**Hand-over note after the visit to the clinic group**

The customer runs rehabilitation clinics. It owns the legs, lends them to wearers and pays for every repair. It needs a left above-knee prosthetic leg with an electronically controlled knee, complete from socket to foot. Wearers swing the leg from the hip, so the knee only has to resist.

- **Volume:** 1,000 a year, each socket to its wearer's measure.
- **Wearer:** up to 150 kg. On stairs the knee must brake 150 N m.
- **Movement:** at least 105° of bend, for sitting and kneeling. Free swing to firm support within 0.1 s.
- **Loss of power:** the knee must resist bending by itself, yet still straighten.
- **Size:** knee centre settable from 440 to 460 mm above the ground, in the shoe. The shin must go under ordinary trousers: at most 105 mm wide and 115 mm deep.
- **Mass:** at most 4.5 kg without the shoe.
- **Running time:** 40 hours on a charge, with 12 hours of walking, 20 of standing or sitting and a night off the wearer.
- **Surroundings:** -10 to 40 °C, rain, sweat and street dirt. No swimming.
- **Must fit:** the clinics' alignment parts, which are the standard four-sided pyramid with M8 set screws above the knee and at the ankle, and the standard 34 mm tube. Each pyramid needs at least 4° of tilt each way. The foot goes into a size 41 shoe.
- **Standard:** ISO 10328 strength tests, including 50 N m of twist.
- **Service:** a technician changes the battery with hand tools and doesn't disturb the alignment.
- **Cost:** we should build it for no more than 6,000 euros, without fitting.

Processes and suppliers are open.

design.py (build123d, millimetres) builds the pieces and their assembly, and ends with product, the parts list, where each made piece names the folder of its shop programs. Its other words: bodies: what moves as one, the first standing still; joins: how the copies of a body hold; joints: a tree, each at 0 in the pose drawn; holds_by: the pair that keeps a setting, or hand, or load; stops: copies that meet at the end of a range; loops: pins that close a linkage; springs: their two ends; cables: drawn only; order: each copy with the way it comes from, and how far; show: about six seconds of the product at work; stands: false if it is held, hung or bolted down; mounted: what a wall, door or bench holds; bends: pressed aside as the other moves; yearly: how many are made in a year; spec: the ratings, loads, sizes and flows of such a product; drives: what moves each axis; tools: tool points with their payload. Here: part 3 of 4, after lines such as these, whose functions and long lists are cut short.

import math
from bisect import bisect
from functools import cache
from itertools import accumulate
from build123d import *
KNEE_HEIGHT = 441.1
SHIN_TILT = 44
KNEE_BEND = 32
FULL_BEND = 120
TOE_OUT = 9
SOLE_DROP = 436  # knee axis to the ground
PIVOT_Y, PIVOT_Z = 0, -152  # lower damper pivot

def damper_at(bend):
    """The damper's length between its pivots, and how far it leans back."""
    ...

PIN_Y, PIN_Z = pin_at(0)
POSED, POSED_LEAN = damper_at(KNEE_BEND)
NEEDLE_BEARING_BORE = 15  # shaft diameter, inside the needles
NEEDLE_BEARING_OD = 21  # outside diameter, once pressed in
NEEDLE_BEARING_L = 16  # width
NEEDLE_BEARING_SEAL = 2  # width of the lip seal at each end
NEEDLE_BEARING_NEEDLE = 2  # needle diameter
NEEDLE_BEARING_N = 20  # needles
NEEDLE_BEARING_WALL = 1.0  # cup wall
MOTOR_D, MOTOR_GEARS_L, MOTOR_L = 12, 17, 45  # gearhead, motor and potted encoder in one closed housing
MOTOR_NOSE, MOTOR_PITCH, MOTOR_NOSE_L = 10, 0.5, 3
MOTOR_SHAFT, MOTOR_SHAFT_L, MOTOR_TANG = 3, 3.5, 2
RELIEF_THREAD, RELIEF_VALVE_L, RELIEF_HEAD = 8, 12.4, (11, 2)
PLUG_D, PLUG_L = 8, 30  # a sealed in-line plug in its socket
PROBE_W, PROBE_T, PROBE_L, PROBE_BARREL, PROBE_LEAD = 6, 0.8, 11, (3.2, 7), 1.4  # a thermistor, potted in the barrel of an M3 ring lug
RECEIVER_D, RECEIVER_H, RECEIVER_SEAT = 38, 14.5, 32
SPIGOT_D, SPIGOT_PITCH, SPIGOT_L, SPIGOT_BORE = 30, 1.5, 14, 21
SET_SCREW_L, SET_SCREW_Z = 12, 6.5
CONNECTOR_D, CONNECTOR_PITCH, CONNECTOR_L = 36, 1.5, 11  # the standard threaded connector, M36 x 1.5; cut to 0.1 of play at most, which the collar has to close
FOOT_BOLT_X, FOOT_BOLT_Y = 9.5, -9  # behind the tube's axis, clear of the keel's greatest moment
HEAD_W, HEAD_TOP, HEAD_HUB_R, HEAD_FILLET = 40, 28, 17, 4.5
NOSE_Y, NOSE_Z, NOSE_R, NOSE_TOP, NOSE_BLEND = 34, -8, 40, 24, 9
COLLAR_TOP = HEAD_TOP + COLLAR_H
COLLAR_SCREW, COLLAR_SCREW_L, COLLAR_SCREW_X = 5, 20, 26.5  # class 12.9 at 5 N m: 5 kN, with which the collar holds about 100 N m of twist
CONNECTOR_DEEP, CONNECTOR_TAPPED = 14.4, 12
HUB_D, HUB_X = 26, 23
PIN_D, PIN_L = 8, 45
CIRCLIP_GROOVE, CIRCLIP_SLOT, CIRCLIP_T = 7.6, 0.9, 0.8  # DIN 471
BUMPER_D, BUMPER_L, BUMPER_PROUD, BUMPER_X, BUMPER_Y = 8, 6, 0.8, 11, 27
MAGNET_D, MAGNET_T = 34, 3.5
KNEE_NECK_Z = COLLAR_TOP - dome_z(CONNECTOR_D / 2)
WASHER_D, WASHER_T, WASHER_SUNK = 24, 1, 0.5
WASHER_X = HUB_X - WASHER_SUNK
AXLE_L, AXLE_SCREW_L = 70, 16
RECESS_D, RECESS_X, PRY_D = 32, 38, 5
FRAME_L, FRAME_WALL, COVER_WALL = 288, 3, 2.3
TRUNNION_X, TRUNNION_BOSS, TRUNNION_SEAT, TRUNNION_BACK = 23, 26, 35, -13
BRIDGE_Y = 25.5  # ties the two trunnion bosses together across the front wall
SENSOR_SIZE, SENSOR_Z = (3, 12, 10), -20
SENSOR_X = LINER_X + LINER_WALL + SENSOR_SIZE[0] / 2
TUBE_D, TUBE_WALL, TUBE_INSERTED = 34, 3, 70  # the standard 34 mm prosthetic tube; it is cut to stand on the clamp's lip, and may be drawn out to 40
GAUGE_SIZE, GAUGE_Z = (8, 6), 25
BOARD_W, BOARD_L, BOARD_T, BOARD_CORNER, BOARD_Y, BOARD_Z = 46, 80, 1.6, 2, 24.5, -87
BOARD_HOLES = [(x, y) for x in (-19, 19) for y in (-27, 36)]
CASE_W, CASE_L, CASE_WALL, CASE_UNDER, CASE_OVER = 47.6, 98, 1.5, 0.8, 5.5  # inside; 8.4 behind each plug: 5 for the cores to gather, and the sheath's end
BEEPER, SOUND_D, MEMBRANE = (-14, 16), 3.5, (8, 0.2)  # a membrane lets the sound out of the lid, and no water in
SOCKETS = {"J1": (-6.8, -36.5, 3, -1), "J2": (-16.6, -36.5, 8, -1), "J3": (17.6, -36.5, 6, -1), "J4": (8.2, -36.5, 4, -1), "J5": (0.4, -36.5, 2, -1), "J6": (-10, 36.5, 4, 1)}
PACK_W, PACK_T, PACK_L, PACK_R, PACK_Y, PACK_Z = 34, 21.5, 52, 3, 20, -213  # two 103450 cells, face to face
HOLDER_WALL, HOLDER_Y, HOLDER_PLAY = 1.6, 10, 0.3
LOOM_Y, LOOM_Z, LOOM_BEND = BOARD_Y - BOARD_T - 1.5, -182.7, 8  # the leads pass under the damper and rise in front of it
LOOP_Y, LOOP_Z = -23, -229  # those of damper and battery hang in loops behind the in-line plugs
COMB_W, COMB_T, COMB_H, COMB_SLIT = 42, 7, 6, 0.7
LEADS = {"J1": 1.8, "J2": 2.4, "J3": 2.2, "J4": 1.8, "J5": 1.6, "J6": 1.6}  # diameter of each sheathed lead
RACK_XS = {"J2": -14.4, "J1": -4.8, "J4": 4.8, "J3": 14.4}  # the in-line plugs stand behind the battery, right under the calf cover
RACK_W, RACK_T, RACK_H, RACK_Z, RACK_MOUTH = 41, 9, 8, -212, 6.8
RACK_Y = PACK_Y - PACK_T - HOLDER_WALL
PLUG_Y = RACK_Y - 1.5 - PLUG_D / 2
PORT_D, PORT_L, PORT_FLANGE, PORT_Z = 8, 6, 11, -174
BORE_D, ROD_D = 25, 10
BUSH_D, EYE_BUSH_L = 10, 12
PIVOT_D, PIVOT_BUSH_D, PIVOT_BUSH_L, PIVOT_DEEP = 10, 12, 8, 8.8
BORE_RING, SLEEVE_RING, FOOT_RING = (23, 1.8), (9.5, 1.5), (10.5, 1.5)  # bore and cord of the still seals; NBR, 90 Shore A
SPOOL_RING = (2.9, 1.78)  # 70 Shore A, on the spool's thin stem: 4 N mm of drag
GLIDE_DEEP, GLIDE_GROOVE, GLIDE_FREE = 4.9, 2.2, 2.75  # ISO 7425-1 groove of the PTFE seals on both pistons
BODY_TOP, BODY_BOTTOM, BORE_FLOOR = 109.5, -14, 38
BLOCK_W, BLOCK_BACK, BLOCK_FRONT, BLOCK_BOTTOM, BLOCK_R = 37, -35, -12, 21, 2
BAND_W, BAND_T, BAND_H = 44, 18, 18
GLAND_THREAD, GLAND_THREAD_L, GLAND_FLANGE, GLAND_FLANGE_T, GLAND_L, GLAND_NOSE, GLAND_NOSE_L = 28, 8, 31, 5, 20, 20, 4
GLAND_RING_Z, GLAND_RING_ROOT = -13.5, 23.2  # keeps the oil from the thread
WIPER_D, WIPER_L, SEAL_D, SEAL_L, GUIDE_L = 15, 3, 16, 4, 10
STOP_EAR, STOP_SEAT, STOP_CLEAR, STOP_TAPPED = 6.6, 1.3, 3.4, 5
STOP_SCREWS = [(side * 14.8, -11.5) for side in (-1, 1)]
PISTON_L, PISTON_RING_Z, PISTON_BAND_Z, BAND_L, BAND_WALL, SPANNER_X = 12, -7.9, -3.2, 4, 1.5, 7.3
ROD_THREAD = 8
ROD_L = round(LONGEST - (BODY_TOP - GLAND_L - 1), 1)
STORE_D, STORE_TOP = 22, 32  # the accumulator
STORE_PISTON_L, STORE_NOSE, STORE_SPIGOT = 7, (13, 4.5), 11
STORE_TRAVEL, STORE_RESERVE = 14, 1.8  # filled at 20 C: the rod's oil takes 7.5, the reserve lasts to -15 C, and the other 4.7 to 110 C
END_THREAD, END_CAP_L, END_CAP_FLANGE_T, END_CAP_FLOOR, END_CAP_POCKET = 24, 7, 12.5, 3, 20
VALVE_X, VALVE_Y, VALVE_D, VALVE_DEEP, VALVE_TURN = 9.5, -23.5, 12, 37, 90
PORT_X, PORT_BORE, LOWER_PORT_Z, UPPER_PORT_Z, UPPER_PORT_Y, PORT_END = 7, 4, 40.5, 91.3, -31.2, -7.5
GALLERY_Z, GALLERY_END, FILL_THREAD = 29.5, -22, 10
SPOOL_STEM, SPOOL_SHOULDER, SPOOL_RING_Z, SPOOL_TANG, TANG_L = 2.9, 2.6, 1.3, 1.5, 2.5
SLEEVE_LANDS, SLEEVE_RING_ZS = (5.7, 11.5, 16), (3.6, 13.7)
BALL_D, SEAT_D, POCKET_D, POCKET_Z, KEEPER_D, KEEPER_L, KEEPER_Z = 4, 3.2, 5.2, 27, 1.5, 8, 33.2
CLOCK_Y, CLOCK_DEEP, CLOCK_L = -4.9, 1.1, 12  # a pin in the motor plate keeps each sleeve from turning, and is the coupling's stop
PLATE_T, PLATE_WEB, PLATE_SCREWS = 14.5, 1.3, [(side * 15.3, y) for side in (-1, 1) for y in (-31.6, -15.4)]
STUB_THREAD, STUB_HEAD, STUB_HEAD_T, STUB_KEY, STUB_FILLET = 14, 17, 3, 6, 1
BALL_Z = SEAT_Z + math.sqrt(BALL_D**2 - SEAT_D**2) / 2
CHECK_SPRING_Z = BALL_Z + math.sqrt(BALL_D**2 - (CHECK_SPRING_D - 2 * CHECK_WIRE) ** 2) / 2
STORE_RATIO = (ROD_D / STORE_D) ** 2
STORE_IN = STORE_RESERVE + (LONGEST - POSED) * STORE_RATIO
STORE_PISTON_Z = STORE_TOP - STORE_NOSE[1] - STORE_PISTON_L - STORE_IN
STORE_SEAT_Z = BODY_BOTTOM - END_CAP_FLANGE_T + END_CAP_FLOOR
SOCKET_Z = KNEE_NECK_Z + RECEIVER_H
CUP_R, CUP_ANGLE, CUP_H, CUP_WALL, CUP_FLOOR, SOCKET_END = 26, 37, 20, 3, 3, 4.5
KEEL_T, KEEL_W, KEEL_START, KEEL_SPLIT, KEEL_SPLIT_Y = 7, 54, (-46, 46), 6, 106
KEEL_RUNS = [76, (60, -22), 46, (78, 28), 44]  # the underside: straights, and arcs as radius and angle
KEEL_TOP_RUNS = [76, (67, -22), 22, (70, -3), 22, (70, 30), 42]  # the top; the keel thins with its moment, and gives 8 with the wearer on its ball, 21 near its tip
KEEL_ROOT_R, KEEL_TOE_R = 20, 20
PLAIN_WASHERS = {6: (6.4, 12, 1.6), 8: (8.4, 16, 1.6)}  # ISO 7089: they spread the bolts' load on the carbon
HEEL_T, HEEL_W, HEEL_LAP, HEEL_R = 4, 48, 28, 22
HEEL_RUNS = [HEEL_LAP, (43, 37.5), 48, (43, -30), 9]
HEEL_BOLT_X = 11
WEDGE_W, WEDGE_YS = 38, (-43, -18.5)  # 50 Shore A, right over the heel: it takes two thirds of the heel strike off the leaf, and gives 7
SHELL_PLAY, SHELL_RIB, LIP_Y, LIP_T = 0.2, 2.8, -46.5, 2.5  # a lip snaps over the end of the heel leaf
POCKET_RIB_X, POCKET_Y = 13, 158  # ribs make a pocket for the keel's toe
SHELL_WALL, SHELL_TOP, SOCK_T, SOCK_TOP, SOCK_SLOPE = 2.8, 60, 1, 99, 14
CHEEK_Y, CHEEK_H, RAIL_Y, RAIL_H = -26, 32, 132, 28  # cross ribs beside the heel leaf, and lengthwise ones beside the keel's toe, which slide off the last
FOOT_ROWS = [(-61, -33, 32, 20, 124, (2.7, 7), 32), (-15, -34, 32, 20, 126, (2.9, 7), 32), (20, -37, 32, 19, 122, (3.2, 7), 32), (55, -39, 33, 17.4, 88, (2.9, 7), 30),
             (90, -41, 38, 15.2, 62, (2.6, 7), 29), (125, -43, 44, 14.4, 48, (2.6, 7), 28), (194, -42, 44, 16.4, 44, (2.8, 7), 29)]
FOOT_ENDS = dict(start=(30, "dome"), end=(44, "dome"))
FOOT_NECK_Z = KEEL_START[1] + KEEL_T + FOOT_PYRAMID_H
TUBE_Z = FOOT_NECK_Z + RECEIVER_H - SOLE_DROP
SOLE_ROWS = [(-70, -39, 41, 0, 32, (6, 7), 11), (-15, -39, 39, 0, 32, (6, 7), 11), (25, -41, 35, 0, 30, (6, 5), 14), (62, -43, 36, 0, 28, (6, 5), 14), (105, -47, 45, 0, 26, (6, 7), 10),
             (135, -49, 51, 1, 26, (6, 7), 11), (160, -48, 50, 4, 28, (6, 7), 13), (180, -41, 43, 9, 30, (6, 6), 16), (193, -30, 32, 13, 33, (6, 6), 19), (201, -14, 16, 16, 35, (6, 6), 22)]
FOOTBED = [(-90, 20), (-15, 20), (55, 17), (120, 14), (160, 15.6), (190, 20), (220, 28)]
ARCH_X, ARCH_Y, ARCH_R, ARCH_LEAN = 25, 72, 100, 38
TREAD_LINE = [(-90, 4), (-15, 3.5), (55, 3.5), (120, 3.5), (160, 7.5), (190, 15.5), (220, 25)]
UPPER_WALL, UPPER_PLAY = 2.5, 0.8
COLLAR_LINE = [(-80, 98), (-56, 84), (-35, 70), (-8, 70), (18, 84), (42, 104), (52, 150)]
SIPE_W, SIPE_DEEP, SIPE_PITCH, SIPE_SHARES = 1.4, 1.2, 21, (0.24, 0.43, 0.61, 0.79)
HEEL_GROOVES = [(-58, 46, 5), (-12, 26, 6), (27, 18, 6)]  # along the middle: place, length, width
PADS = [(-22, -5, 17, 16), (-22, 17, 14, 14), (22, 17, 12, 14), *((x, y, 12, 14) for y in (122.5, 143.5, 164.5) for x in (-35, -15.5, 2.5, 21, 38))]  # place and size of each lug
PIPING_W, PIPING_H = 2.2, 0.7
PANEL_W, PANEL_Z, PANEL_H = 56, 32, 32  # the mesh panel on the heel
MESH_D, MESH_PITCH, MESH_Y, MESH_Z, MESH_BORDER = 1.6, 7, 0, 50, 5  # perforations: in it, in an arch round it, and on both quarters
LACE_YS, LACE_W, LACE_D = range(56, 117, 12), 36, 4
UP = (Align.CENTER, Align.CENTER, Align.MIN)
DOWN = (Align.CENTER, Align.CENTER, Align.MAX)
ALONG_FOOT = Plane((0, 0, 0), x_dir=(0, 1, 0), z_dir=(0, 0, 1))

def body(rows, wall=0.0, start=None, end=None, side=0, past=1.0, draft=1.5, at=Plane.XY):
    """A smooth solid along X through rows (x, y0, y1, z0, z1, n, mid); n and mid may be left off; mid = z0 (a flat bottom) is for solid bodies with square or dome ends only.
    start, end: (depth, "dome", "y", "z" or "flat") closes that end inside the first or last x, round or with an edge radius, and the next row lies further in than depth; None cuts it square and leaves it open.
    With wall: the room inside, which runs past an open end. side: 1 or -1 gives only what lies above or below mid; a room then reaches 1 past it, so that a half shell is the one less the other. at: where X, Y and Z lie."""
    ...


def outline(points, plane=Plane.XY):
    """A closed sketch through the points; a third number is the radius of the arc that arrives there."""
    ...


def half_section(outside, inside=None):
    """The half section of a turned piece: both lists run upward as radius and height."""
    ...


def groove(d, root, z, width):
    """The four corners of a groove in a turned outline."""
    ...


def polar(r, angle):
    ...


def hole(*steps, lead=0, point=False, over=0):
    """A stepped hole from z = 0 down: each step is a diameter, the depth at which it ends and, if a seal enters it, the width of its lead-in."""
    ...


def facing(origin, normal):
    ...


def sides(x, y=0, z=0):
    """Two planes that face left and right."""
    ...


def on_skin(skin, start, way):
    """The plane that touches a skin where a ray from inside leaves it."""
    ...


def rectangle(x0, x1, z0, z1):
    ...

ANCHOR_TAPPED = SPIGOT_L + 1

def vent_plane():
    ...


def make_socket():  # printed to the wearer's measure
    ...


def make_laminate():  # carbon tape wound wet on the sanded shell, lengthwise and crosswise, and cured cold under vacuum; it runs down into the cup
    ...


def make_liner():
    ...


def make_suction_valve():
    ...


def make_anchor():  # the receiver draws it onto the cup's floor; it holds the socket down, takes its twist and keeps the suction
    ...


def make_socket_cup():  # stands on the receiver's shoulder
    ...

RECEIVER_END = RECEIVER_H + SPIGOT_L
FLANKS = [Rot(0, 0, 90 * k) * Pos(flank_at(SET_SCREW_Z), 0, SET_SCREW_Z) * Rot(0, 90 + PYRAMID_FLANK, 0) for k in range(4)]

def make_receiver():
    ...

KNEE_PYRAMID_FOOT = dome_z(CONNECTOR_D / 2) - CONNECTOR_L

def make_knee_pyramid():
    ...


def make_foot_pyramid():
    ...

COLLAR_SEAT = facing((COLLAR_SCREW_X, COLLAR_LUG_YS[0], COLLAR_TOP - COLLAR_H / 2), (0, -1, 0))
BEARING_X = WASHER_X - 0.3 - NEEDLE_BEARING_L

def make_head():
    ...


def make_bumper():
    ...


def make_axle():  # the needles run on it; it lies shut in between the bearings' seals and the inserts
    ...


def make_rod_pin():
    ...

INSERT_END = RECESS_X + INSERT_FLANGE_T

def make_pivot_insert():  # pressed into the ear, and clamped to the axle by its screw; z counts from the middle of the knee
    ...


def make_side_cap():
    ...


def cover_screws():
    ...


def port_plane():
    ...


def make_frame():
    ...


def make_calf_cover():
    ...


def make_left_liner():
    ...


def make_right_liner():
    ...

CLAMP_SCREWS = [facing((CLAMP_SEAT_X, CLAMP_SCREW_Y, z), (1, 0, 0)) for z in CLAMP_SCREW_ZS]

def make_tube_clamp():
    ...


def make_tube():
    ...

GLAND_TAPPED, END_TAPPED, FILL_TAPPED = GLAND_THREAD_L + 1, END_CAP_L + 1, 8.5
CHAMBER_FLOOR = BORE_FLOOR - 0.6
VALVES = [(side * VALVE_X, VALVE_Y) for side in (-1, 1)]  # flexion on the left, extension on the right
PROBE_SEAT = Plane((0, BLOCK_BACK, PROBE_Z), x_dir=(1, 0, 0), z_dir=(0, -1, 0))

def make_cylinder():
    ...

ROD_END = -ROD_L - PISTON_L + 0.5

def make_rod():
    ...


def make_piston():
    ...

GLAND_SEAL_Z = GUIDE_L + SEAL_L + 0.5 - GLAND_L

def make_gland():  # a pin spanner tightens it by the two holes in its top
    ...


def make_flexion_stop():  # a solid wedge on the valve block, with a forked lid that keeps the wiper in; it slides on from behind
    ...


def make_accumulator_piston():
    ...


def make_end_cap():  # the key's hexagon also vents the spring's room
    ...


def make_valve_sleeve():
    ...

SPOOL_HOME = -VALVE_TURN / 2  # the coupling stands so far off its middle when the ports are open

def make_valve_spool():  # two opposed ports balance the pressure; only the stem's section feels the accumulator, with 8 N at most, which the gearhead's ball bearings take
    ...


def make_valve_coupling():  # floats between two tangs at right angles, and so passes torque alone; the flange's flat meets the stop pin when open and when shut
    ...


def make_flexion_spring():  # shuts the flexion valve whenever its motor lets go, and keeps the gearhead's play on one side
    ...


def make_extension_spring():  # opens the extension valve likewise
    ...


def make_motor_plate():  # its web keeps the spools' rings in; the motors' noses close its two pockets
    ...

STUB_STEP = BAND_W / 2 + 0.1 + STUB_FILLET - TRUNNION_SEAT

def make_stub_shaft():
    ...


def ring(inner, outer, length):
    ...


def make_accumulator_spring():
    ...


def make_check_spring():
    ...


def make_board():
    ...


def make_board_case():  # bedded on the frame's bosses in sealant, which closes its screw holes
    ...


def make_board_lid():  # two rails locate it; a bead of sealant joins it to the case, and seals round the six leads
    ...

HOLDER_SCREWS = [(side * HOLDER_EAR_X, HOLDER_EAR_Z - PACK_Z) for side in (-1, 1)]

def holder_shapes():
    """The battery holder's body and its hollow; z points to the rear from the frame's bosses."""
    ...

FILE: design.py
def make_battery_holder():
    whole, hollow = holder_shapes()
    with BuildPart() as holder:
        add(whole)
        add(hollow, mode=Mode.SUBTRACT)
        with Locations(*HOLDER_SCREWS):
            Cylinder(1.7, 10, mode=Mode.SUBTRACT)
    return holder.part


def make_cable_comb():  # grips the five lower leads, so that the damper's swing doesn't reach their plugs
    with BuildPart() as comb:
        with BuildSketch():
            Rectangle(COMB_W, COMB_T, align=(Align.CENTER, Align.MAX))
            fillet(vertices().group_by(Axis.Y)[0], 1)
            for name in (*RACK_XS, "J5"):
                with Locations((SOCKETS[name][0], LOOM_Y - BRIDGE_Y)):
                    Circle(LEADS[name] / 2, mode=Mode.SUBTRACT)
                    Rectangle(COMB_SLIT * LEADS[name], COMB_T, align=(Align.CENTER, Align.MAX), mode=Mode.SUBTRACT)
        extrude(amount=COMB_H / 2, both=True)
    return comb.part


def make_plug_rack():
    with BuildPart() as rack:
        with BuildSketch():
            Rectangle(RACK_W, RACK_T, align=(Align.CENTER, Align.MAX))
            fillet(vertices(), 1)
            with Locations(*[(x, PLUG_Y - RACK_Y) for x in RACK_XS.values()]):
                Circle(PLUG_D / 2 - 0.1, mode=Mode.SUBTRACT)
                Rectangle(RACK_MOUTH, RACK_T, align=(Align.CENTER, Align.MAX), mode=Mode.SUBTRACT)
        extrude(amount=RACK_H / 2, both=True)
    return rack.part


def make_plug():
    """A sealed in-line plug, latched in its socket."""
    half = [(PLUG_D / 2, PLUG_L / 2 - 6), (PLUG_D / 4, PLUG_L / 2)]
    with BuildPart() as plug:
        revolve(half_section([*((r, -z) for r, z in half[::-1]), *groove(PLUG_D, PLUG_D - 0.6, -RACK_H / 2 - 1, 0.5), *half]), Axis.Z)
    return plug.part


def make_battery():
    with BuildPart() as pack:
        with BuildSketch():
            RectangleRounded(PACK_W, PACK_T, PACK_R)
        extrude(amount=PACK_L / 2, both=True)
        fillet(pack.faces().filter_by(Plane.XY).edges(), 1)
    return pack.part


def make_connector(ways):
    """A keyed 1 mm socket with its plug in it; the mouth points to -y."""
    with BuildPart() as connector:
        Box(ways + 2, 4.2, 2.9, align=UP)
        with Locations((0, -3.1, 0.2)):
            Box(ways + 1, 2, 2.6, align=UP)
    return connector.part


def make_angle_sensor():
    with BuildPart() as sensor:
        Box(*SENSOR_SIZE)
        fillet(sensor.edges().filter_by(Axis.X), 1)
    return sensor.part


def make_load_sensor():
    """A ring of foil that carries the strain bridge, and its solder pad."""
    bore = TUBE_D - 2 * TUBE_WALL - 0.06
    with BuildPart() as sensor:
        add(ring(bore - 1, bore, GAUGE_SIZE[1]))
        with Locations((0, 2 - bore / 2, 0)):
            Box(GAUGE_SIZE[0], 2.6, GAUGE_SIZE[1], align=UP)
    return sensor.part


def make_thermistor():
    """The lug lies on z = 0; the lead leaves toward -y."""
    barrel, length = PROBE_BARREL
    with BuildPart() as probe:
        with BuildSketch():
            Circle(PROBE_W / 2)
            Rectangle(barrel, PROBE_L, align=(Align.CENTER, Align.MAX))
            Circle(1.6, mode=Mode.SUBTRACT)
        extrude(amount=PROBE_T)
        with Locations(facing((0, -PROBE_L, (PROBE_T + barrel) / 2), (0, 1, 0))):
            Cylinder(barrel / 2, length, align=UP)
    return probe.part


def make_charge_port():
    with BuildPart() as port:
        revolve(half_section([(PORT_D / 2, -PORT_L), (PORT_D / 2, 0), (PORT_FLANGE / 2, 0), (PORT_FLANGE / 2, 0.6), (PORT_FLANGE / 2 - 0.4, 1)], [(0, -PORT_L), (0, 0.8), (1, 0.8), (1, 0.2), (3, 0.2), (3, 1)]), Axis.Z)
    return port.part


def make_valve_motor():
    outside = [(MOTOR_D / 2 - 1, -MOTOR_L), (MOTOR_D / 2, 1 - MOTOR_L), *groove(MOTOR_D, MOTOR_D - 0.4, -MOTOR_GEARS_L, 0.4), (MOTOR_D / 2, 0), (MOTOR_NOSE / 2, 0), (MOTOR_NOSE / 2, MOTOR_NOSE_L)]
    with BuildPart() as motor:
        revolve(half_section(outside), Axis.Z)
        with Locations((0, 0, MOTOR_NOSE_L)):
            add(hole((MOTOR_SHAFT + 0.06, 2 * MOTOR_NOSE_L)), mode=Mode.SUBTRACT)
    return motor.part

def make_valve_motor_shaft():
    with BuildPart() as shaft:
        with Locations((0, 0, MOTOR_NOSE_L + MOTOR_SHAFT_L)):
            Cylinder(MOTOR_SHAFT / 2, 2 * MOTOR_NOSE_L + MOTOR_SHAFT_L - 0.03, align=DOWN)
            with GridLocations(1, MOTOR_TANG + 2, 1, 2):
                Box(MOTOR_SHAFT, 2, TANG_L + 0.3, align=DOWN, mode=Mode.SUBTRACT)
    return shaft.part


# ================================================================ foot: two bought carbon springs, a wedge between them and a shell
def trace(start, heading, runs, off=0):
    """A line of straights and arcs in y and z, moved to its left by off, and a plane on the line itself at the start of each straight."""
    at, points, planes = Vector(*start), [], []
    way = lambda angle: Vector(*polar(1, angle))
    for run in [0, *runs]:
        radius, turn = run if isinstance(run, tuple) else (0, 0)
        if turn:
            side = math.copysign(90, turn)
            at += (way(heading + side) - way(heading + turn + side)) * radius
            heading += turn
        elif run:
            planes.append(Plane((0, at.X, at.Y), x_dir=(1, 0, 0), z_dir=(0, *polar(1, heading + 90))))
            at += way(heading) * run
        if radius or not turn:
            points.append((*tuple(at + way(heading + 90) * off)[:2], *([off - math.copysign(radius, turn)] if turn else [])))
    return points, planes


def leaf(one, other):
    """The side view between two flanks."""
    return outline(one + [(*a[:2], *(-r for r in b[2:])) for a, b in zip(other, other[1:] + [()])][::-1], Plane.YZ)


KEEL_UNDER, (_, KEEL_SLOPE, KEEL_TOE) = trace(KEEL_START, 0, KEEL_RUNS)
KEEL_OVER = trace((KEEL_START[0], KEEL_START[1] + KEEL_T), 0, KEEL_TOP_RUNS)[0]
KEEL_SIDE = leaf(KEEL_UNDER, KEEL_OVER)
HEEL_START = KEEL_SLOPE.from_local_coords((0, HEEL_LAP, -HEEL_T / 2))
(HEEL_OVER, (_, _, HEEL_END)), (HEEL_UNDER, _) = (trace((HEEL_START.Y, HEEL_START.Z), 180 + KEEL_RUNS[1][1], HEEL_RUNS, side * HEEL_T / 2) for side in (-1, 1))
HEEL_SIDE = leaf(HEEL_OVER, HEEL_UNDER)
HEEL_BOLTS = [KEEL_SLOPE.location * Pos(side * HEEL_BOLT_X, HEEL_LAP / 2, -HEEL_T) * Rot(180, 0, 0) for side in (-1, 1)]
HEEL_NUTS = [place * Pos(0, 0, -HEEL_T - KEEL_T) * Rot(180, 0, 0) for place in HEEL_BOLTS]
FOOT_BOLTS = [Pos(side * FOOT_BOLT_X, FOOT_BOLT_Y, KEEL_START[1]) * Rot(180, 0, 0) for side in (-1, 1)]


def corners(plane, end, inward, width, radius):
    """What two rounded corners take off the end of a leaf."""
    with BuildPart() as waste:
        with BuildSketch(plane):
            with Locations((0, end)):
                Rectangle(width + 2, 2 * radius)
            with Locations((0, end + inward * 2 * radius)):
                RectangleRounded(width, 4 * radius, radius, mode=Mode.SUBTRACT)
        extrude(amount=KEEL_T, both=True)
    return waste.part


def keel_plan():
    """The keel from above."""
    with BuildSketch() as plan:
        add(outline(rectangle(-KEEL_W / 2, KEEL_W / 2, KEEL_START[0], KEEL_OVER[-1][0])))
        fillet(plan.vertices().group_by(Axis.Y)[0], KEEL_ROOT_R)
        fillet(plan.vertices().group_by(Axis.Y)[-1], KEEL_TOE_R)
    return plan.sketch


def make_keel():
    with BuildPart() as keel:
        extrude(KEEL_SIDE, amount=KEEL_W / 2 + 1, both=True)
        extrude(keel_plan(), amount=FOOT_NECK_Z, dir=(0, 0, 1), mode=Mode.INTERSECT)
        with BuildSketch():  # the split toe lets the foot roll sideways
            with Locations((0, KEEL_SPLIT_Y + 60)):
                SlotOverall(120, KEEL_SPLIT, rotation=90)
        extrude(amount=FOOT_NECK_Z, mode=Mode.SUBTRACT)
        with Locations(*FOOT_BOLTS):
            add(hole((8.4, KEEL_T + 1)), mode=Mode.SUBTRACT)
        with Locations(*HEEL_BOLTS):
            add(hole((6.6, HEEL_T + KEEL_T + 1)), mode=Mode.SUBTRACT)
    return keel.part


def make_heel_leaf():
    with BuildPart() as heel:
        extrude(HEEL_SIDE, amount=HEEL_W / 2, both=True)
        add(corners(HEEL_END, HEEL_RUNS[-1], -1, HEEL_W, HEEL_R), mode=Mode.SUBTRACT)
        with Locations(*HEEL_BOLTS):
            add(hole((6.6, HEEL_T + 1), over=1), mode=Mode.SUBTRACT)
    return heel.part


def make_heel_wedge():
    with BuildPart() as wedge:
        with BuildSketch(Plane.YZ):
            add(outline([*HEEL_OVER, (HEEL_OVER[-1][0], FOOT_NECK_Z), (HEEL_OVER[0][0], FOOT_NECK_Z)]))
            add(outline(rectangle(*WEDGE_YS, 0, KEEL_START[1])), mode=Mode.INTERSECT)
            for y in WEDGE_YS:
                fillet(vertices().filter_by(lambda v: abs(v.X - y) < 0.01), 2)
        extrude(amount=WEDGE_W / 2, both=True)
    return wedge.part


@cache
def foot_skin(wall=0):
    return body(FOOT_ROWS, wall, draft=0, at=ALONG_FOOT, **FOOT_ENDS)


def shell_fittings():
    """What the shell holds the leaves by: a lip and a stop at the heel, two slotted ribs at the toe, and cheeks at both."""
    on_heel = lambda along, up: tuple(HEEL_END.from_local_coords((0, HEEL_RUNS[-1] + along, -HEEL_T / 2 - up)))[1:]
    lap = LIP_Y - on_heel(0, 0)[0]
    with BuildPart() as fittings:
        extrude(outline([on_heel(-lap, SHELL_PLAY), on_heel(20, SHELL_PLAY), on_heel(20, LIP_T + 8), on_heel(-lap, LIP_T)], Plane.YZ), amount=KEEL_W, both=True)
        extrude(outline([on_heel(SHELL_PLAY, 1), on_heel(SHELL_PLAY, -15), on_heel(20, -15), on_heel(20, 1)], Plane.YZ), amount=SHELL_RIB / 2, both=True)
        with BuildSketch(Plane.YZ):
            add(outline([(POCKET_Y, 0), (210, 0), (210, SHELL_TOP), (POCKET_Y - 20, SHELL_TOP), (POCKET_Y, KEEL_OVER[-1][1])]))
            add(offset(Plane.YZ.to_local_coords(KEEL_SIDE), SHELL_PLAY, kind=Kind.INTERSECTION, mode=Mode.PRIVATE), mode=Mode.SUBTRACT)
        with Locations((-POCKET_RIB_X, 0, 0), (POCKET_RIB_X, 0, 0)):
            add(extrude(amount=SHELL_RIB / 2, both=True, mode=Mode.PRIVATE))
        with Locations(*[(side * (HEEL_W / 2 + SHELL_PLAY + 10), CHEEK_Y, 0) for side in (-1, 1)]):
            Box(20, SHELL_RIB, CHEEK_H, align=UP)
        with Locations(*[(side * (KEEL_W / 2 + SHELL_PLAY + SHELL_RIB / 2), RAIL_Y, 0) for side in (-1, 1)]):
            Box(SHELL_RIB, 70, RAIL_H, align=(Align.CENTER, Align.MIN, Align.MIN))
    return fittings.part


@cache
def shell_room():
    return foot_skin(SOCK_T + SHELL_WALL).cut(*shell_fittings().solids())


def make_foot_shell():
    with BuildPart() as shell:
        add(foot_skin(SOCK_T + 0.05))
        add(shell_room(), mode=Mode.SUBTRACT)
        split(bisect_by=Plane.XY.offset(SHELL_TOP), keep=Keep.BOTTOM)
    return shell.part


def make_sock():
    with BuildPart() as sock:
        add(foot_skin())
        add(foot_skin(SOCK_T - 0.05), mode=Mode.SUBTRACT)
        split(bisect_by=Plane.XY.offset(SOCK_TOP).rotated((SOCK_SLOPE, 0, 0)), keep=Keep.BOTTOM)
    return sock.part


# ================================================================ the wearer's shoe
def under(line, lift=0):
    """All that lies under a line in y and z."""
    points = [(y, z + lift) for y, z in line]
    with BuildPart() as solid:
        with BuildSketch(Plane.YZ):
            with BuildLine():
                Spline(*points)
                Polyline(points[-1], (240, points[-1][1]), (240, -20), (points[0][0], -20), points[0])
            make_face()
        extrude(amount=70, both=True)
    return solid.part


@cache
def sole_skin():
    arch = Pos(ARCH_X, ARCH_Y, 0) * Rot(0, ARCH_LEAN, 0) * Pos(ARCH_R, 0, -40) * Solid.make_cylinder(ARCH_R, 100)
    return body(SOLE_ROWS, draft=0, at=ALONG_FOOT, start=(38, "z")).cut(arch)


def make_shoe_midsole():
    with BuildPart() as midsole:
        add(sole_skin())
        add(under(FOOTBED), mode=Mode.INTERSECT)
        add(under(TREAD_LINE), mode=Mode.SUBTRACT)
    return midsole.part


def make_shoe_outsole():
    rows = [(-80, *SOLE_ROWS[0][1:3]), *(row[:3] for row in SOLE_ROWS[1:7]), (210, *SOLE_ROWS[7][1:3])]
    with BuildPart() as sipes:
        with BuildSketch(Plane.XY.offset(-5)):
            with Locations((0, 70)):
                with GridLocations(1, SIPE_PITCH, 1, 11):
                    Rectangle(130, SIPE_W)
            for share in SIPE_SHARES:
                line = [(left + (right - left) * share, y) for y, left, right in rows]
                add(outline([(x + SIPE_W / 2, y) for x, y in line] + [(x - SIPE_W / 2, y) for x, y in line[::-1]]))
            for y, length, width in HEEL_GROOVES:
                with Locations((1, y)):
                    SlotOverall(length, width, rotation=90)
            for x, y, *size in PADS:
                with Locations((x, y)):
                    RectangleRounded(*size, 3)
                    RectangleRounded(*(s - SIPE_W for s in size), 3 - SIPE_W / 2, mode=Mode.SUBTRACT)
        extrude(amount=35)
        add(under(TREAD_LINE, -SIPE_DEEP), mode=Mode.INTERSECT)
    with BuildPart() as outsole:
        add(sole_skin())
        add(under(TREAD_LINE), mode=Mode.INTERSECT)
        add(sipes.part, mode=Mode.SUBTRACT)
    return outsole.part


def lace(skin, y):
    """One bar of the lacing, bowed across the instep."""
    spots = [on_skin(skin, (x - 2, y, 30), (0, 0, 1)).offset(lift).origin for x, lift in ((-LACE_W / 2, -1), (0, 1.2), (LACE_W / 2, -1))]
    bow = Edge.make_three_point_arc(*spots)
    return Solid.sweep(Face(Wire.make_circle(LACE_D / 2, Plane(bow @ 0, z_dir=bow % 0))), bow)


def heel_panel():
    with BuildSketch() as panel:
        with Locations((0, PANEL_Z)):
            Ellipse(PANEL_W / 2, PANEL_H)
            Rectangle(2 * PANEL_W, 2 * PANEL_H, align=(Align.CENTER, Align.MAX), mode=Mode.SUBTRACT)
        fillet(vertices().group_by(Axis.Y)[0], 2 * PIPING_W)
    return panel.sketch


def make_shoe_upper():
    grow, last = UPPER_WALL + UPPER_PLAY, len(FOOT_ROWS) - 1
    rows = [(y + grow * ((k == last) - (k == 0)), x0 - grow, x1 + grow, z0 - 25, z1 + grow + 1, n, mid) for k, (y, x0, x1, z0, z1, n, mid) in enumerate(FOOT_ROWS)]
    ends = {end: (depth + grow, how) for end, (depth, how) in FOOT_ENDS.items()}
    skin = body(rows, draft=0, at=ALONG_FOOT, **ends)
    with BuildPart() as piping:
        add(under(COLLAR_LINE, PIPING_W))
        add(under(COLLAR_LINE, -PIPING_W), mode=Mode.SUBTRACT)
        with BuildSketch(Plane.XZ.offset(20)):
            add(heel_panel())
            offset(amount=-PIPING_W, mode=Mode.SUBTRACT)
        extrude(amount=60)
        add(body(rows, -PIPING_H, draft=0, at=ALONG_FOOT, **ends), mode=Mode.INTERSECT)
    with BuildPart() as mesh:
        with BuildSketch(Plane.XZ.offset(40)):
            for row, count in enumerate((6, 5, 4)):
                with Locations((0, PANEL_Z + MESH_PITCH * (row + 1))):
                    with GridLocations(MESH_PITCH, 1, count, 1):
                        Circle(MESH_D / 2)
            with Locations(*[(polar(PANEL_W / 2 + MESH_BORDER, angle)[0], PANEL_Z + polar(PANEL_H + MESH_BORDER, angle)[1]) for angle in range(36, 145, 12)]):
                Circle(MESH_D / 2)
        extrude(amount=40)
        with BuildSketch(Plane.YZ):
            with Locations((MESH_Y, MESH_Z)):
                with GridLocations(MESH_PITCH, MESH_PITCH, 11, 4):
                    Circle(MESH_D / 2)
        extrude(amount=60, both=True)
    with BuildPart() as upper:
        add(skin)
        add(piping.part)
        add([lace(skin, y) for y in LACE_YS])
        add(body(rows, UPPER_WALL, draft=0, at=ALONG_FOOT, **ends), mode=Mode.SUBTRACT)
        add(under(FOOTBED), mode=Mode.SUBTRACT)
        add(under(COLLAR_LINE), mode=Mode.INTERSECT)
        add(mesh.part, mode=Mode.SUBTRACT)
    return upper.part


# ================================================================ standard parts
def screw(d, length, head, key, deep):
    """A socket screw that bears on z = 0; head is its outline upward from the shank."""
    tip = min(0.12 * d, 0.6)
    with BuildPart() as part:
        revolve(half_section([(d / 2 - tip, -length), (d / 2, tip - length), *head]), Axis.Z)
        with BuildSketch(Plane.XY.offset(head[-1][1])):
            RegularPolygon(key / 2, 6, major_radius=False)
        extrude(amount=-deep, mode=Mode.SUBTRACT)
    return part.part


def cap_screw(d, length):
    head, key = {3: (5.5, 2.5), 4: (7, 3), 5: (8.5, 4)}[d]
    return screw(d, length, [(d / 2, 0), (head / 2, 0), (head / 2, 0.9 * d), (0.45 * head, d)], key, 0.55 * d)


def button_screw(d, length):
    head, key = {2.5: (4.7, 1.5), 3: (5.7, 2), 4: (7.6, 2.5), 6: (10.5, 4), 8: (14, 5)}[d]
    return screw(d, length, [(d / 2, 0), (head / 2, 0), (head / 2, 0.08 * d), (0.65 * key, 0.55 * d, -0.6 * head)], key, 0.35 * d)


def countersunk_screw(d, length):
    return screw(d, length, [(d / 2, -0.62 * d), (1.12 * d, 0)], {3: 2, 6: 4}[d], 0.4 * d)


def set_screw(d, length):
    return screw(d, length, [(d / 2, 0)], d / 2, 0.58 * d)


def lock_nut():  # ISO 7040, M6
    with BuildPart() as nut:
        revolve(half_section([(4.95, 0), (5.8, 0.65), (5.8, 4.55), (4.95, 5.2), (4.7, 5.2), (4.7, 6.3), (4, 7)], [(3, 0), (3, 7)]), Axis.Z)
        with BuildSketch():
            RegularPolygon(5, 6, major_radius=False)
        extrude(amount=7, mode=Mode.INTERSECT)
    return nut.part


def fill_plug():
    return screw(FILL_THREAD, 8, [(FILL_THREAD / 2, 0), (7, 0), (7, 2.5), (6.5, 3)], 5, 5)


def relief_valve():
    head, high = RELIEF_HEAD
    thread = STORE_TOP - CHAMBER_FLOOR - 0.6
    return screw(RELIEF_THREAD - 1, RELIEF_VALVE_L, [(RELIEF_THREAD / 2 - 0.5, thread), (RELIEF_THREAD / 2, thread + 0.5), (RELIEF_THREAD / 2, 0), (head / 2, 0), (head / 2, high)], 4, 3)


def glide_ring(bore):
    root = (bore - GLIDE_DEEP) / 2
    with BuildPart() as part:
        revolve(half_section([(root + GLIDE_FREE, z) for z in (-0.9, 0.9)], [(root, z) for z in (-0.9, 0.9)]), Axis.Z)
    return part.part


def o_ring(bore, cord):
    with BuildPart() as part:
        Torus((bore + cord) / 2, cord / 2)
    return part.part


def lip_seal(inner, outer, length):
    """A U-cup with its heel on z = 0."""
    r, w = inner / 2, (outer - inner) / 2
    with BuildPart() as seal:
        revolve(outline([(r + 0.07 * w, 0), (r + 0.93 * w, 0), (r + w, 0.8 * length), (r + 0.88 * w, length), (r + 0.7 * w, length), (r + w / 2, 0.55 * length),
                         (r + 0.3 * w, length), (r + 0.12 * w, length), (r, 0.8 * length)], Plane.XZ), Axis.Z)
    return seal.part


def make_needle_bearing_cup():
    with BuildPart() as cup:
        Cylinder(NEEDLE_BEARING_OD / 2, NEEDLE_BEARING_L)
        fillet(cup.edges().filter_by(GeomType.CIRCLE), 0.8 * NEEDLE_BEARING_WALL)  # drawn and rolled over
        Cylinder(NEEDLE_BEARING_OD / 2 - NEEDLE_BEARING_WALL, NEEDLE_BEARING_L - 2 * (NEEDLE_BEARING_WALL + NEEDLE_BEARING_SEAL), mode=Mode.SUBTRACT)
        Cylinder(NEEDLE_BEARING_BORE / 2 + 0.02, NEEDLE_BEARING_L, mode=Mode.SUBTRACT)  # the seals' lips
    return Pos(0, 0, NEEDLE_BEARING_L / 2) * cup.part


def make_needle_bearing_needles():
    middle, room = (NEEDLE_BEARING_BORE + NEEDLE_BEARING_NEEDLE) / 2, NEEDLE_BEARING_L - 2 * (NEEDLE_BEARING_WALL + NEEDLE_BEARING_SEAL)
    with BuildPart() as needles:
        Cylinder(middle + 0.25 * NEEDLE_BEARING_NEEDLE, room - 0.2)  # the cage
        Cylinder(middle - 0.2 * NEEDLE_BEARING_NEEDLE, room, mode=Mode.SUBTRACT)
        with PolarLocations(middle, NEEDLE_BEARING_N):
            Cylinder(NEEDLE_BEARING_NEEDLE / 2 - 0.01, room - 0.4 * NEEDLE_BEARING_NEEDLE - 0.6)
    return Pos(0, 0, NEEDLE_BEARING_L / 2) * needles.part


def guide_band():
    with BuildPart() as band:
        add(ring(BORE_D - 2 * BAND_WALL - 0.04, BORE_D - 0.04, BAND_L))
        Box(BORE_D, 1.5, 3 * BAND_L, align=(Align.MIN, Align.CENTER, Align.CENTER), mode=Mode.SUBTRACT)
    return band.part


def circlip():
    inner = CIRCLIP_GROOVE / 2
    with BuildPart() as clip:
        with BuildSketch():
            with Locations((0, 0.3)):
                Circle(inner + 1.2)
            with Locations((0, -inner - 0.5)):
                RectangleRounded(6.6, 4, 1)
            Circle(inner, mode=Mode.SUBTRACT)
            Rectangle(1.8, 20, align=(Align.CENTER, Align.MAX), mode=Mode.SUBTRACT)
            with Locations((-2.1, -5.2), (2.1, -5.2)):
                Circle(0.6, mode=Mode.SUBTRACT)
        extrude(amount=CIRCLIP_T)
    return clip.part


def expander_plug():  # as set: the mandrel has drawn the ribbed sleeve into the wall, and broken off
    with BuildPart() as plug:
        Cylinder(PORT_BORE / 2 + 0.04, 4.5, align=DOWN)
        Cylinder(1.2, 1, align=DOWN, mode=Mode.SUBTRACT)
    return plug.part


def ball():
    with BuildPart() as part:
        Sphere(BALL_D / 2)
    return part.part


SHIN = Pos(0, 0, KNEE_HEIGHT) * Rot(-SHIN_TILT, 0, 0)
THIGH = SHIN * Rot(KNEE_BEND, 0, 0)
DAMPER = SHIN * Pos(0, PIVOT_Y, PIVOT_Z) * Rot(POSED_LEAN, 0, 0)
ROD = DAMPER * Pos(0, 0, POSED)
GLAND = DAMPER * Pos(0, 0, BODY_TOP)
PISTON = ROD * Pos(0, 0, -ROD_L)
CARTRIDGES = [DAMPER * Pos(x, y, BLOCK_BOTTOM) for x, y in VALVES]
SPOOLS = [place * Rot(0, 0, turn) for place, turn in zip(CARTRIDGES, (VALVE_TURN, 0))]  # as their springs leave them: flexion shut, extension open
SOCKET = THIGH * Pos(0, 0, SOCKET_Z)
FOOT = SHIN * Pos(0, 0, -SOLE_DROP) * Rot(0, 0, TOE_OUT)
COUPLINGS = [THIGH * Pos(0, 0, KNEE_NECK_Z), FOOT * Pos(0, 0, FOOT_NECK_Z)]
CLAMP = SHIN * Pos(0, 0, -FRAME_L)
BOARD = SHIN * Plane((0, BOARD_Y, BOARD_Z), x_dir=(1, 0, 0), z_dir=(0, -1, 0)).location
HOLDER = SHIN * Plane((0, HOLDER_Y, PACK_Z), x_dir=(1, 0, 0), z_dir=(0, -1, 0)).location
PLUGS = {name: BOARD * Pos(x, y, BOARD_T) * Rot(0, 0, 90 + 90 * way) for name, (x, y, ways, way) in SOCKETS.items()}
RACK = {name: SHIN * Pos(x, PLUG_Y, RACK_Z) for name, x in RACK_XS.items()}
FLIP = Rot(180, 0, 0)


def both(frame, x, y=0, z=0):
    return [frame * side.location for side in sides(x, y, z)]


def copies(places, piece):
    return [piece.moved(place) for place in places]


if __name__ == "__main__":
    assembly = Compound(children=[
        SOCKET * make_socket(),  # Socket-1
        SOCKET * make_laminate(),  # Socket laminate-1
        SOCKET * make_liner(),  # Silicone liner-1
        SOCKET * vent_plane().location * make_suction_valve(),  # Suction valve-1
        SOCKET * make_anchor(),  # Socket anchor-1
        SOCKET * make_socket_cup(),  # Socket cup-1
        *copies(COUPLINGS, make_receiver()),  # Receiver
        *copies([place * flank * Pos(0, 0, SET_SCREW_L) for place in COUPLINGS for flank in FLANKS], set_screw(8, SET_SCREW_L)),  # Set screw
        COUPLINGS[0] * make_knee_pyramid(),  # Knee pyramid-1
        THIGH * make_head(),  # Knee head-1
        THIGH * COLLAR_SEAT.location * cap_screw(COLLAR_SCREW, COLLAR_SCREW_L),  # Collar screw-1
        *copies([THIGH * Pos(side * BUMPER_X, BUMPER_Y, NOSE_Z - BUMPER_PROUD) for side in (-1, 1)], make_bumper()),  # Bumper
        *copies(both(THIGH, BEARING_X), make_needle_bearing_cup()),  # Bearing cup
        *copies(both(THIGH, BEARING_X), make_needle_bearing_needles()),  # Bearing needles
        both(THIGH, HEAD_W / 2)[0] * ring(HUB_D + 0.1, MAGNET_D, MAGNET_T),  # Angle magnet-1
        both(THIGH, 0, PIN_Y, PIN_Z)[1] * make_rod_pin(),  # Rod pin-1
        *copies([place * Rot(0, 0, side * -90) for place, side in zip(both(THIGH, HEAD_W / 2 + 0.1, PIN_Y, PIN_Z), (-1, 1))], circlip()),  # Circlip
        SHIN * make_frame(),  # Frame-1
        SHIN * make_calf_cover(),  # Calf cover-1
        *copies([SHIN * plane.location for plane in cover_screws()], countersunk_screw(3, 6)),  # Cover screw
        SHIN * make_left_liner(),  # Left ear liner-1
        SHIN * make_right_liner(),  # Right ear liner-1
        both(SHIN, 0)[1] * make_axle(),  # Axle-1
        *copies(both(THIGH, WASHER_X), ring(NEEDLE_BEARING_BORE + 0.2, WASHER_D, WASHER_T)),  # Thrust washer
        *copies(both(SHIN, 0), make_pivot_insert()),  # Pivot insert
        *copies(both(SHIN, INSERT_END), countersunk_screw(6, AXLE_SCREW_L)),  # Axle screw
        *copies(both(SHIN, RECESS_X), make_side_cap()),  # Side cap
        *copies(both(SHIN, TRUNNION_SEAT, PIVOT_Y, PIVOT_Z), make_stub_shaft()),  # Stub shaft
        DAMPER * make_cylinder(),  # Cylinder-1
        *copies(both(DAMPER, BAND_W / 2 - PIVOT_BUSH_L), ring(PIVOT_D, PIVOT_BUSH_D, PIVOT_BUSH_L)),  # Pivot bush
        DAMPER * Pos(0, 0, CHAMBER_FLOOR) * relief_valve(),  # Relief valve-1
        GLAND * make_gland(),  # Gland-1
        GLAND * Pos(0, 0, GLAND_RING_Z) * o_ring(*BORE_RING),  # Bore ring-1
        GLAND * Pos(0, 0, -GLAND_L) * ring(ROD_D + 0.02, SEAL_D, GUIDE_L),  # Rod guide-1
        GLAND * Pos(0, 0, GLAND_SEAL_Z) * FLIP * lip_seal(ROD_D, SEAL_D, SEAL_L),  # Rod seal-1
        GLAND * Pos(0, 0, GLAND_FLANGE_T - WIPER_L) * lip_seal(ROD_D, WIPER_D, WIPER_L),  # Wiper-1
        GLAND * make_flexion_stop(),  # Flexion stop-1
        *copies([GLAND * Pos(x, y, STOP_SEAT) for x, y in STOP_SCREWS], button_screw(3, 5)),  # Stop screw
        ROD * make_rod(),  # Piston rod-1
        both(ROD, -EYE_BUSH_L / 2)[1] * ring(PIN_D, BUSH_D, EYE_BUSH_L),  # Eye bush-1
        PISTON * make_piston(),  # Piston-1
        PISTON * Pos(0, 0, PISTON_RING_Z) * glide_ring(BORE_D),  # Piston seal-1
        PISTON * Pos(0, 0, PISTON_BAND_Z - BAND_L / 2) * guide_band(),  # Guide band-1
        DAMPER * Pos(0, 0, STORE_PISTON_Z) * make_accumulator_piston(),  # Accumulator piston-1
        DAMPER * Pos(0, 0, STORE_PISTON_Z + STORE_PISTON_L / 2) * glide_ring(STORE_D),  # Accumulator ring-1
        DAMPER * Pos(0, 0, STORE_SEAT_Z) * make_accumulator_spring(),  # Accumulator spring-1
        DAMPER * Pos(0, 0, BODY_BOTTOM) * make_end_cap(),  # End cap-1
        *copies(CARTRIDGES, make_valve_sleeve()),  # Valve sleeve
        *copies([place * Pos(0, 0, SLEEVE_RING_ZS[0]) for place in CARTRIDGES], o_ring(*FOOT_RING)),  # Sleeve foot ring
        *copies([place * Pos(0, 0, SLEEVE_RING_ZS[1]) for place in CARTRIDGES], o_ring(*SLEEVE_RING)),  # Sleeve ring
        *copies(SPOOLS, make_valve_spool()),  # Valve spool
        *copies([place * Rot(0, 0, SPOOL_HOME) for place in SPOOLS], make_valve_coupling()),  # Valve coupling
        CARTRIDGES[0] * make_flexion_spring(),  # Flexion spring-1
        CARTRIDGES[1] * make_extension_spring(),  # Extension spring-1
        *copies([place * Pos(0, 0, SPOOL_RING_Z) for place in CARTRIDGES], o_ring(*SPOOL_RING)),  # Spool ring
        *copies([place * Pos(0, 0, BALL_Z) for place in CARTRIDGES], ball()),  # Check ball
        *copies([place * Pos(0, 0, CHECK_SPRING_Z) for place in CARTRIDGES], make_check_spring()),  # Check spring
        *copies([place * Pos(-KEEPER_L / 2, 0, KEEPER_Z) * Rot(0, 90, 0) for place in CARTRIDGES], ring(0.9, KEEPER_D, KEEPER_L)),  # Spring pin
        *copies([place * Pos(0, CLOCK_Y, 1 - CLOCK_L) for place in CARTRIDGES], ring(0.9, KEEPER_D, CLOCK_L)),  # Stop pin
        DAMPER * Pos(0, 0, BLOCK_BOTTOM) * make_motor_plate(),  # Motor plate-1
        *copies([DAMPER * Pos(x, y, BLOCK_BOTTOM - PLATE_T) * FLIP for x, y in PLATE_SCREWS], cap_screw(3, 20)),  # Plate screw
        *copies([place * Pos(0, 0, -PLATE_T) for place in CARTRIDGES], make_valve_motor()),  # Valve motor
        *copies([place * Pos(0, 0, -PLATE_T) * Rot(0, 0, SPOOL_HOME) for place in SPOOLS], make_valve_motor_shaft()),  # Valve motor shaft
        *copies([DAMPER * facing(at, (0, -1, 0)).location for at in ((-PORT_X, BLOCK_BACK, LOWER_PORT_Z), (PORT_X, UPPER_PORT_Y, UPPER_PORT_Z))], expander_plug()),  # Port plug
        DAMPER * facing((0, BLOCK_BACK, GALLERY_Z), (0, -1, 0)).location * ring(FILL_THREAD + 0.2, 13.5, 1),  # Sealing ring-1
        DAMPER * facing((0, BLOCK_BACK - 1, GALLERY_Z), (0, -1, 0)).location * fill_plug(),  # Fill plug-1
        DAMPER * PROBE_SEAT.location * make_thermistor(),  # Oil temperature sensor-1
        DAMPER * PROBE_SEAT.offset(PROBE_T).location * button_screw(3, 5),  # Sensor screw-1
        BOARD * make_board(),  # Main board-1
        BOARD * make_board_case(),  # Board case-1
        BOARD * make_board_lid(),  # Board lid-1
        BOARD * Pos(*BEEPER, CASE_OVER + CASE_WALL) * Cylinder(MEMBRANE[0] / 2, MEMBRANE[1], align=UP),  # Vent membrane-1
        *copies([BOARD * Pos(x, y, BOARD_T) for x, y in BOARD_HOLES], button_screw(2.5, 8)),  # Board screw
        PLUGS["J1"] * make_connector(3),  # Battery connector-1
        PLUGS["J2"] * make_connector(8),  # Damper connector-1
        PLUGS["J3"] * make_connector(6),  # Motor connector-1
        *copies([PLUGS["J4"], PLUGS["J6"]], make_connector(4)),  # Sensor connector
        PLUGS["J5"] * make_connector(2),  # Charge connector-1
        SHIN * Pos(0, PACK_Y - PACK_T / 2, PACK_Z) * make_battery(),  # Battery-1
        HOLDER * make_battery_holder(),  # Battery holder-1
        *copies([HOLDER * Pos(x, y, HOLDER_WALL) for x, y in HOLDER_SCREWS], button_screw(3, 8)),  # Holder screw
        SHIN * Pos(0, BRIDGE_Y, PIVOT_Z) * make_cable_comb(),  # Cable comb-1

        SHIN * Pos(0, RACK_Y, RACK_Z) * make_plug_rack(),  # Plug rack-1
        RACK["J1"] * make_plug(),  # Battery plug-1
        RACK["J2"] * make_plug(),  # Damper plug-1
        RACK["J3"] * make_plug(),  # Motor plug-1
        RACK["J4"] * make_plug(),  # Sensor plug-1
        SHIN * port_plane().location * make_charge_port(),  # Charge port-1
        SHIN * Pos(-SENSOR_X, 0, SENSOR_Z) * make_angle_sensor(),  # Angle sensor-1
        CLAMP * make_tube_clamp(),  # Tube clamp-1
        *copies([CLAMP * plane.location for plane in CLAMP_SCREWS], cap_screw(5, 16)),  # Clamp screw
        SHIN * Pos(0, 0, TUBE_Z) * make_tube(),  # Sensor tube-1
        SHIN * Pos(0, 0, TUBE_Z + GAUGE_Z - GAUGE_SIZE[1] / 2) * make_load_sensor(),  # Load sensor-1
        COUPLINGS[1] * make_foot_pyramid(),  # Foot pyramid-1
        *copies([FOOT * place for place in FOOT_BOLTS], ring(*PLAIN_WASHERS[8])),  # Foot washer
        *copies([FOOT * place * Pos(0, 0, PLAIN_WASHERS[8][2]) for place in FOOT_BOLTS], button_screw(8, 16)),  # Foot bolt
        FOOT * make_keel(),  # Keel-1
        FOOT * make_heel_leaf(),  # Heel leaf-1
        *copies([FOOT * place for place in HEEL_BOLTS + HEEL_NUTS], ring(*PLAIN_WASHERS[6])),  # Heel washer
        *copies([FOOT * place * Pos(0, 0, PLAIN_WASHERS[6][2]) for place in HEEL_BOLTS], button_screw(6, 25)),  # Heel bolt
        *copies([FOOT * place * Pos(0, 0, PLAIN_WASHERS[6][2]) for place in HEEL_NUTS], lock_nut()),  # Heel nut
        FOOT * make_heel_wedge(),  # Heel wedge-1
        FOOT * make_foot_shell(),  # Foot shell-1
        FOOT * make_sock(),  # Sock-1
        FOOT * make_shoe_upper(),  # Shoe upper-1
        FOOT * make_shoe_midsole(),  # Shoe midsole-1
        FOOT * make_shoe_outsole(),  # Shoe outsole-1
    ])

# ================================================================ the product
def point(frame, *at):
    return [round(v, 2) for v in (frame * Pos(*at)).position]


def way(frame, *along):
    return [round(v, 5) for v in (frame * Pos(*along)).position - frame.position]


def numbered(name, *numbers):
    return [f"{name}-{n}" for n in numbers]


def thread(male, d, pitch, z0, z1, x=0):
    return {"male": male, "d": d, "pitch": pitch, "from": [x, 0, z0], "to": [x, 0, z1]}


def made(folder, material, finish, **more):
    return {"folder": folder, "material": material, "finish": finish, **more}


def bought(name, material, finish, grams, **more):
    return {"bought": name, "material": material, "finish": finish, "grams": grams, **more}


def stainless(name):
    return {"bought": name, "material": "stainless steel 304", "finish": "stainless steel"}


def seal(bore, cord):
    return {"bought": f"ORING {bore:g}x{cord:g}", "material": "rubber NBR", "finish": "black rubber"}


def connector(ways):
    return bought(f"JST SH keyed connector, socket with plug, {ways} ways, 50 V 1 A", "PA6", "white plastic", 0.3)


def sealed_plug(ways):
    return bought(f"in-line connector, keyed and latching, plug with socket, {ways} ways, IP67, 30 V 2 A", "PA6", "black plastic", 2)


def glide(bore):
    return bought(f"piston seal {bore:g} x {bore - GLIDE_DEEP:g} x {GLIDE_GROOVE:g}, ISO 7425-1, PTFE glide ring on an O-ring, 400 bar", "rubber NBR under a filled PTFE ring", "brown plastic", 0.6)


def run(frame, body, *stations):
    """Stations of a cable on one body: each is a place and a direction."""
    return [[body, point(frame, *at), way(frame, *Vector(along).normalized())] for at, along in stations]


def to_board(name, pin=0):
    x, y, _, mouth = SOCKETS[name]
    return (x + pin, LOOM_Y, BOARD_Z + y + mouth * 4.1), (0, 0, -mouth)


def at_plug(name, end, going):
    """The upper or lower end of an in-line plug."""
    return (RACK_XS[name], PLUG_Y, RACK_Z + end * PLUG_L / 2), going


def lead(d, finish, *runs):
    return {"d": d, "finish": f"{finish} rubber", "through": sum(runs, [])}


def loom(name):
    """From an in-line plug over the battery, and up through the comb to the board."""
    x0, x1 = RACK_XS[name], SOCKETS[name][0]
    return run(SHIN, "shin", at_plug(name, 1, Z), ((x0, PLUG_Y, LOOM_Z - LOOM_BEND), Z), ((x0, PLUG_Y + LOOM_BEND, LOOM_Z), AHEAD),
               ((x1, LOOM_Y - LOOM_BEND, LOOM_Z), AHEAD), ((x1, LOOM_Y, LOOM_Z + LOOM_BEND), Z), to_board(name))


def loop(name, x):
    """Down behind the rack, and up into an in-line plug."""
    start, end = Vector(x, LOOP_Y, LOOP_Z), Vector(RACK_XS[name], PLUG_Y, LOOP_Z)
    lowest = (start + end) / 2 - (0, 0, (end - start).length / 2)
    return run(SHIN, "shin", (start, BELOW), (lowest, end - start), (end, Z), at_plug(name, -1, Z))


def put(names, frame=None, side=None, travel=30, **more):
    step = {"put": [names] if isinstance(names, str) else names, **more}
    return {**step, "from": way(frame, *side), "travel": travel} if side else step


def from_sides(name, frame, travel=40):
    return [put(f"{name}-1", frame, (-1, 0, 0), travel), put(f"{name}-2", frame, (1, 0, 0), travel)]


def set_screws(k):
    return [put(f"Set screw-{4 * k + i + 1}", COUPLINGS[k] * flank, Z, 20) for i, flank in enumerate(FLANKS)]


def cartridge(n):
    """Ball and spring go into the sleeve from above, the pin from the side, the spool from below."""
    return {"group": f"valve {n}", "steps": [
        put(f"Valve sleeve-{n}"), put(f"Check ball-{n}", DAMPER, Z, 15), put(f"Check spring-{n}", DAMPER, Z, 15), put(f"Spring pin-{n}", DAMPER, X, 15),
        put([f"Sleeve foot ring-{n}", f"Sleeve ring-{n}"], DAMPER, Z, 40), put(f"Valve spool-{n}", DAMPER, BELOW, 30), put(f"Spool ring-{n}", DAMPER, BELOW, 10)]}


X, Z, BELOW, BACK, AHEAD = (1, 0, 0), (0, 0, 1), (0, 0, -1), (0, -1, 0), (0, 1, 0)
ALLOY, TITANIUM, HARD = "aluminium 7075-T6", "titanium grade 2", "stainless steel 420"
GLOSS, GREY = "#141c28 gloss paint", "#7d838e plastic"
MOTOR = "coreless planetary gear motor 12 mm, 6 V, 28:1, 320 rpm, ball bearings, encoder, sealed"
BEARING, SHOE = "drawn cup needle bearing HK1516-2RS, 15 x 21 x 16, sealed and greased", "running shoe, size 41, left"
BOARD_PLUGS = ["Battery connector-1", "Charge connector-1", "Damper connector-1", "Motor connector-1", *numbered("Sensor connector", 1, 2)]
INLINE_PLUGS = ["Battery plug-1", "Damper plug-1", "Motor plug-1", "Sensor plug-1"]
MOTOR_END, PROBE_Y = BLOCK_BOTTOM - PLATE_T - MOTOR_L, BLOCK_BACK - (PROBE_T + PROBE_BARREL[0]) / 2
KNEE_RANGE = [-KNEE_BEND, FULL_BEND - KNEE_BEND]
STORE_RANGE = [round(-STORE_IN, 2), round(STORE_TRAVEL - STORE_IN, 2)]


def stride(bend, seconds, **valves):
    """A phase of the step: the knee's angle, the valves, and the oil that the rod pushes into the accumulator."""
    store = round((POSED - damper_at(bend)[0]) * STORE_RATIO, 2)
    return {"move": {"knee": bend - KNEE_BEND, "accumulator": store, **{f"{name} valve": turn for name, turn in valves.items()}}, "seconds": seconds}


product = {
    "name": "Above-knee prosthetic leg with a processor-controlled hydraulic knee",
    "yearly": 1000,
    "pieces": {
        "Socket": made("socket", "PETG", "black plastic"),
        "Socket anchor": made("socket_anchor", ALLOY, "anodised aluminium", threads=[thread(False, SPIGOT_D, SPIGOT_PITCH, CUP_FLOOR, ANCHOR_TAPPED)]),
        "Socket cup": made("socket_cup", ALLOY, "black anodised"),
        "Receiver": made("receiver", HARD, "stainless steel", threads=[thread(True, SPIGOT_D, SPIGOT_PITCH, RECEIVER_H + 3, RECEIVER_END)]),
        "Knee pyramid": made("knee_pyramid", HARD, "stainless steel", threads=[thread(True, CONNECTOR_D, CONNECTOR_PITCH, KNEE_PYRAMID_FOOT, KNEE_PYRAMID_FOOT + CONNECTOR_L)]),
        "Knee head": made("knee_head", ALLOY, "#9aa3b2 anodised aluminium", threads=[thread(False, CONNECTOR_D, CONNECTOR_PITCH, COLLAR_TOP, COLLAR_TOP - CONNECTOR_TAPPED)]),
        "Bumper": made("bumper", "TPU", "black rubber"),
        "Rod pin": made("rod_pin", HARD, "stainless steel"),
        "Frame": made("frame", "aluminium A356", GLOSS, threads=[
            {"male": False, "d": STUB_THREAD, "pitch": 1, "from": [side * TRUNNION_SEAT, PIVOT_Y, PIVOT_Z], "to": [side * TRUNNION_X, PIVOT_Y, PIVOT_Z]} for side in (-1, 1)]),
        "Calf cover": made("calf_cover", "ABS", "#33465e gloss paint"),
        "Left ear liner": made("left_ear_liner", "PA6-GF30", GREY),
        "Right ear liner": made("right_ear_liner", "PA6-GF30", GREY),
        "Axle": made("axle", "bearing steel 100Cr6", "bright steel"),
        "Pivot insert": made("pivot_insert", TITANIUM, "titanium"),
        "Side cap": made("side_cap", "TPU", "#141c28 plastic"),
        "Stub shaft": made("stub_shaft", HARD, "blackened steel", threads=[thread(True, STUB_THREAD, 1, STUB_STEP, -2)]),
        "Cylinder": made("cylinder", ALLOY, "#dfe4ea anodised aluminium", threads=[
            thread(False, GLAND_THREAD, 1, BODY_TOP, BODY_TOP - GLAND_TAPPED), thread(False, END_THREAD, 1, BODY_BOTTOM, BODY_BOTTOM + END_TAPPED),
            thread(False, RELIEF_THREAD, 1, CHAMBER_FLOOR, STORE_TOP)]),
        "Gland": made("gland", ALLOY, "#dfe4ea anodised aluminium", threads=[thread(True, GLAND_THREAD, 1, -GLAND_THREAD_L, -2)]),
        "Flexion stop": made("flexion_stop", ALLOY, "#dfe4ea anodised aluminium"),
        "Piston rod": made("piston_rod", HARD, "chrome", threads=[thread(True, ROD_THREAD, 1, ROD_END, -ROD_L - 2)]),
        "Piston": made("piston", "steel C45", "steel", threads=[thread(False, ROD_THREAD, 1, 0, -PISTON_L)]),
        "Accumulator piston": made("accumulator_piston", ALLOY, "aluminium"),
        "Accumulator spring": made("accumulator_spring", "spring steel", "steel"),
        "End cap": made("end_cap", ALLOY, "aluminium", threads=[thread(True, END_THREAD, 1, 2, END_CAP_L)]),
        "Valve sleeve": made("valve_sleeve", HARD, "stainless steel"),
        "Valve spool": made("valve_spool", HARD, "stainless steel"),
        "Check spring": made("check_spring", "stainless steel 304", "stainless steel"),
        "Valve coupling": made("valve_coupling", "stainless steel 303", "stainless steel"),
        "Flexion spring": made("flexion_spring", "stainless spring steel 301", "stainless steel"),
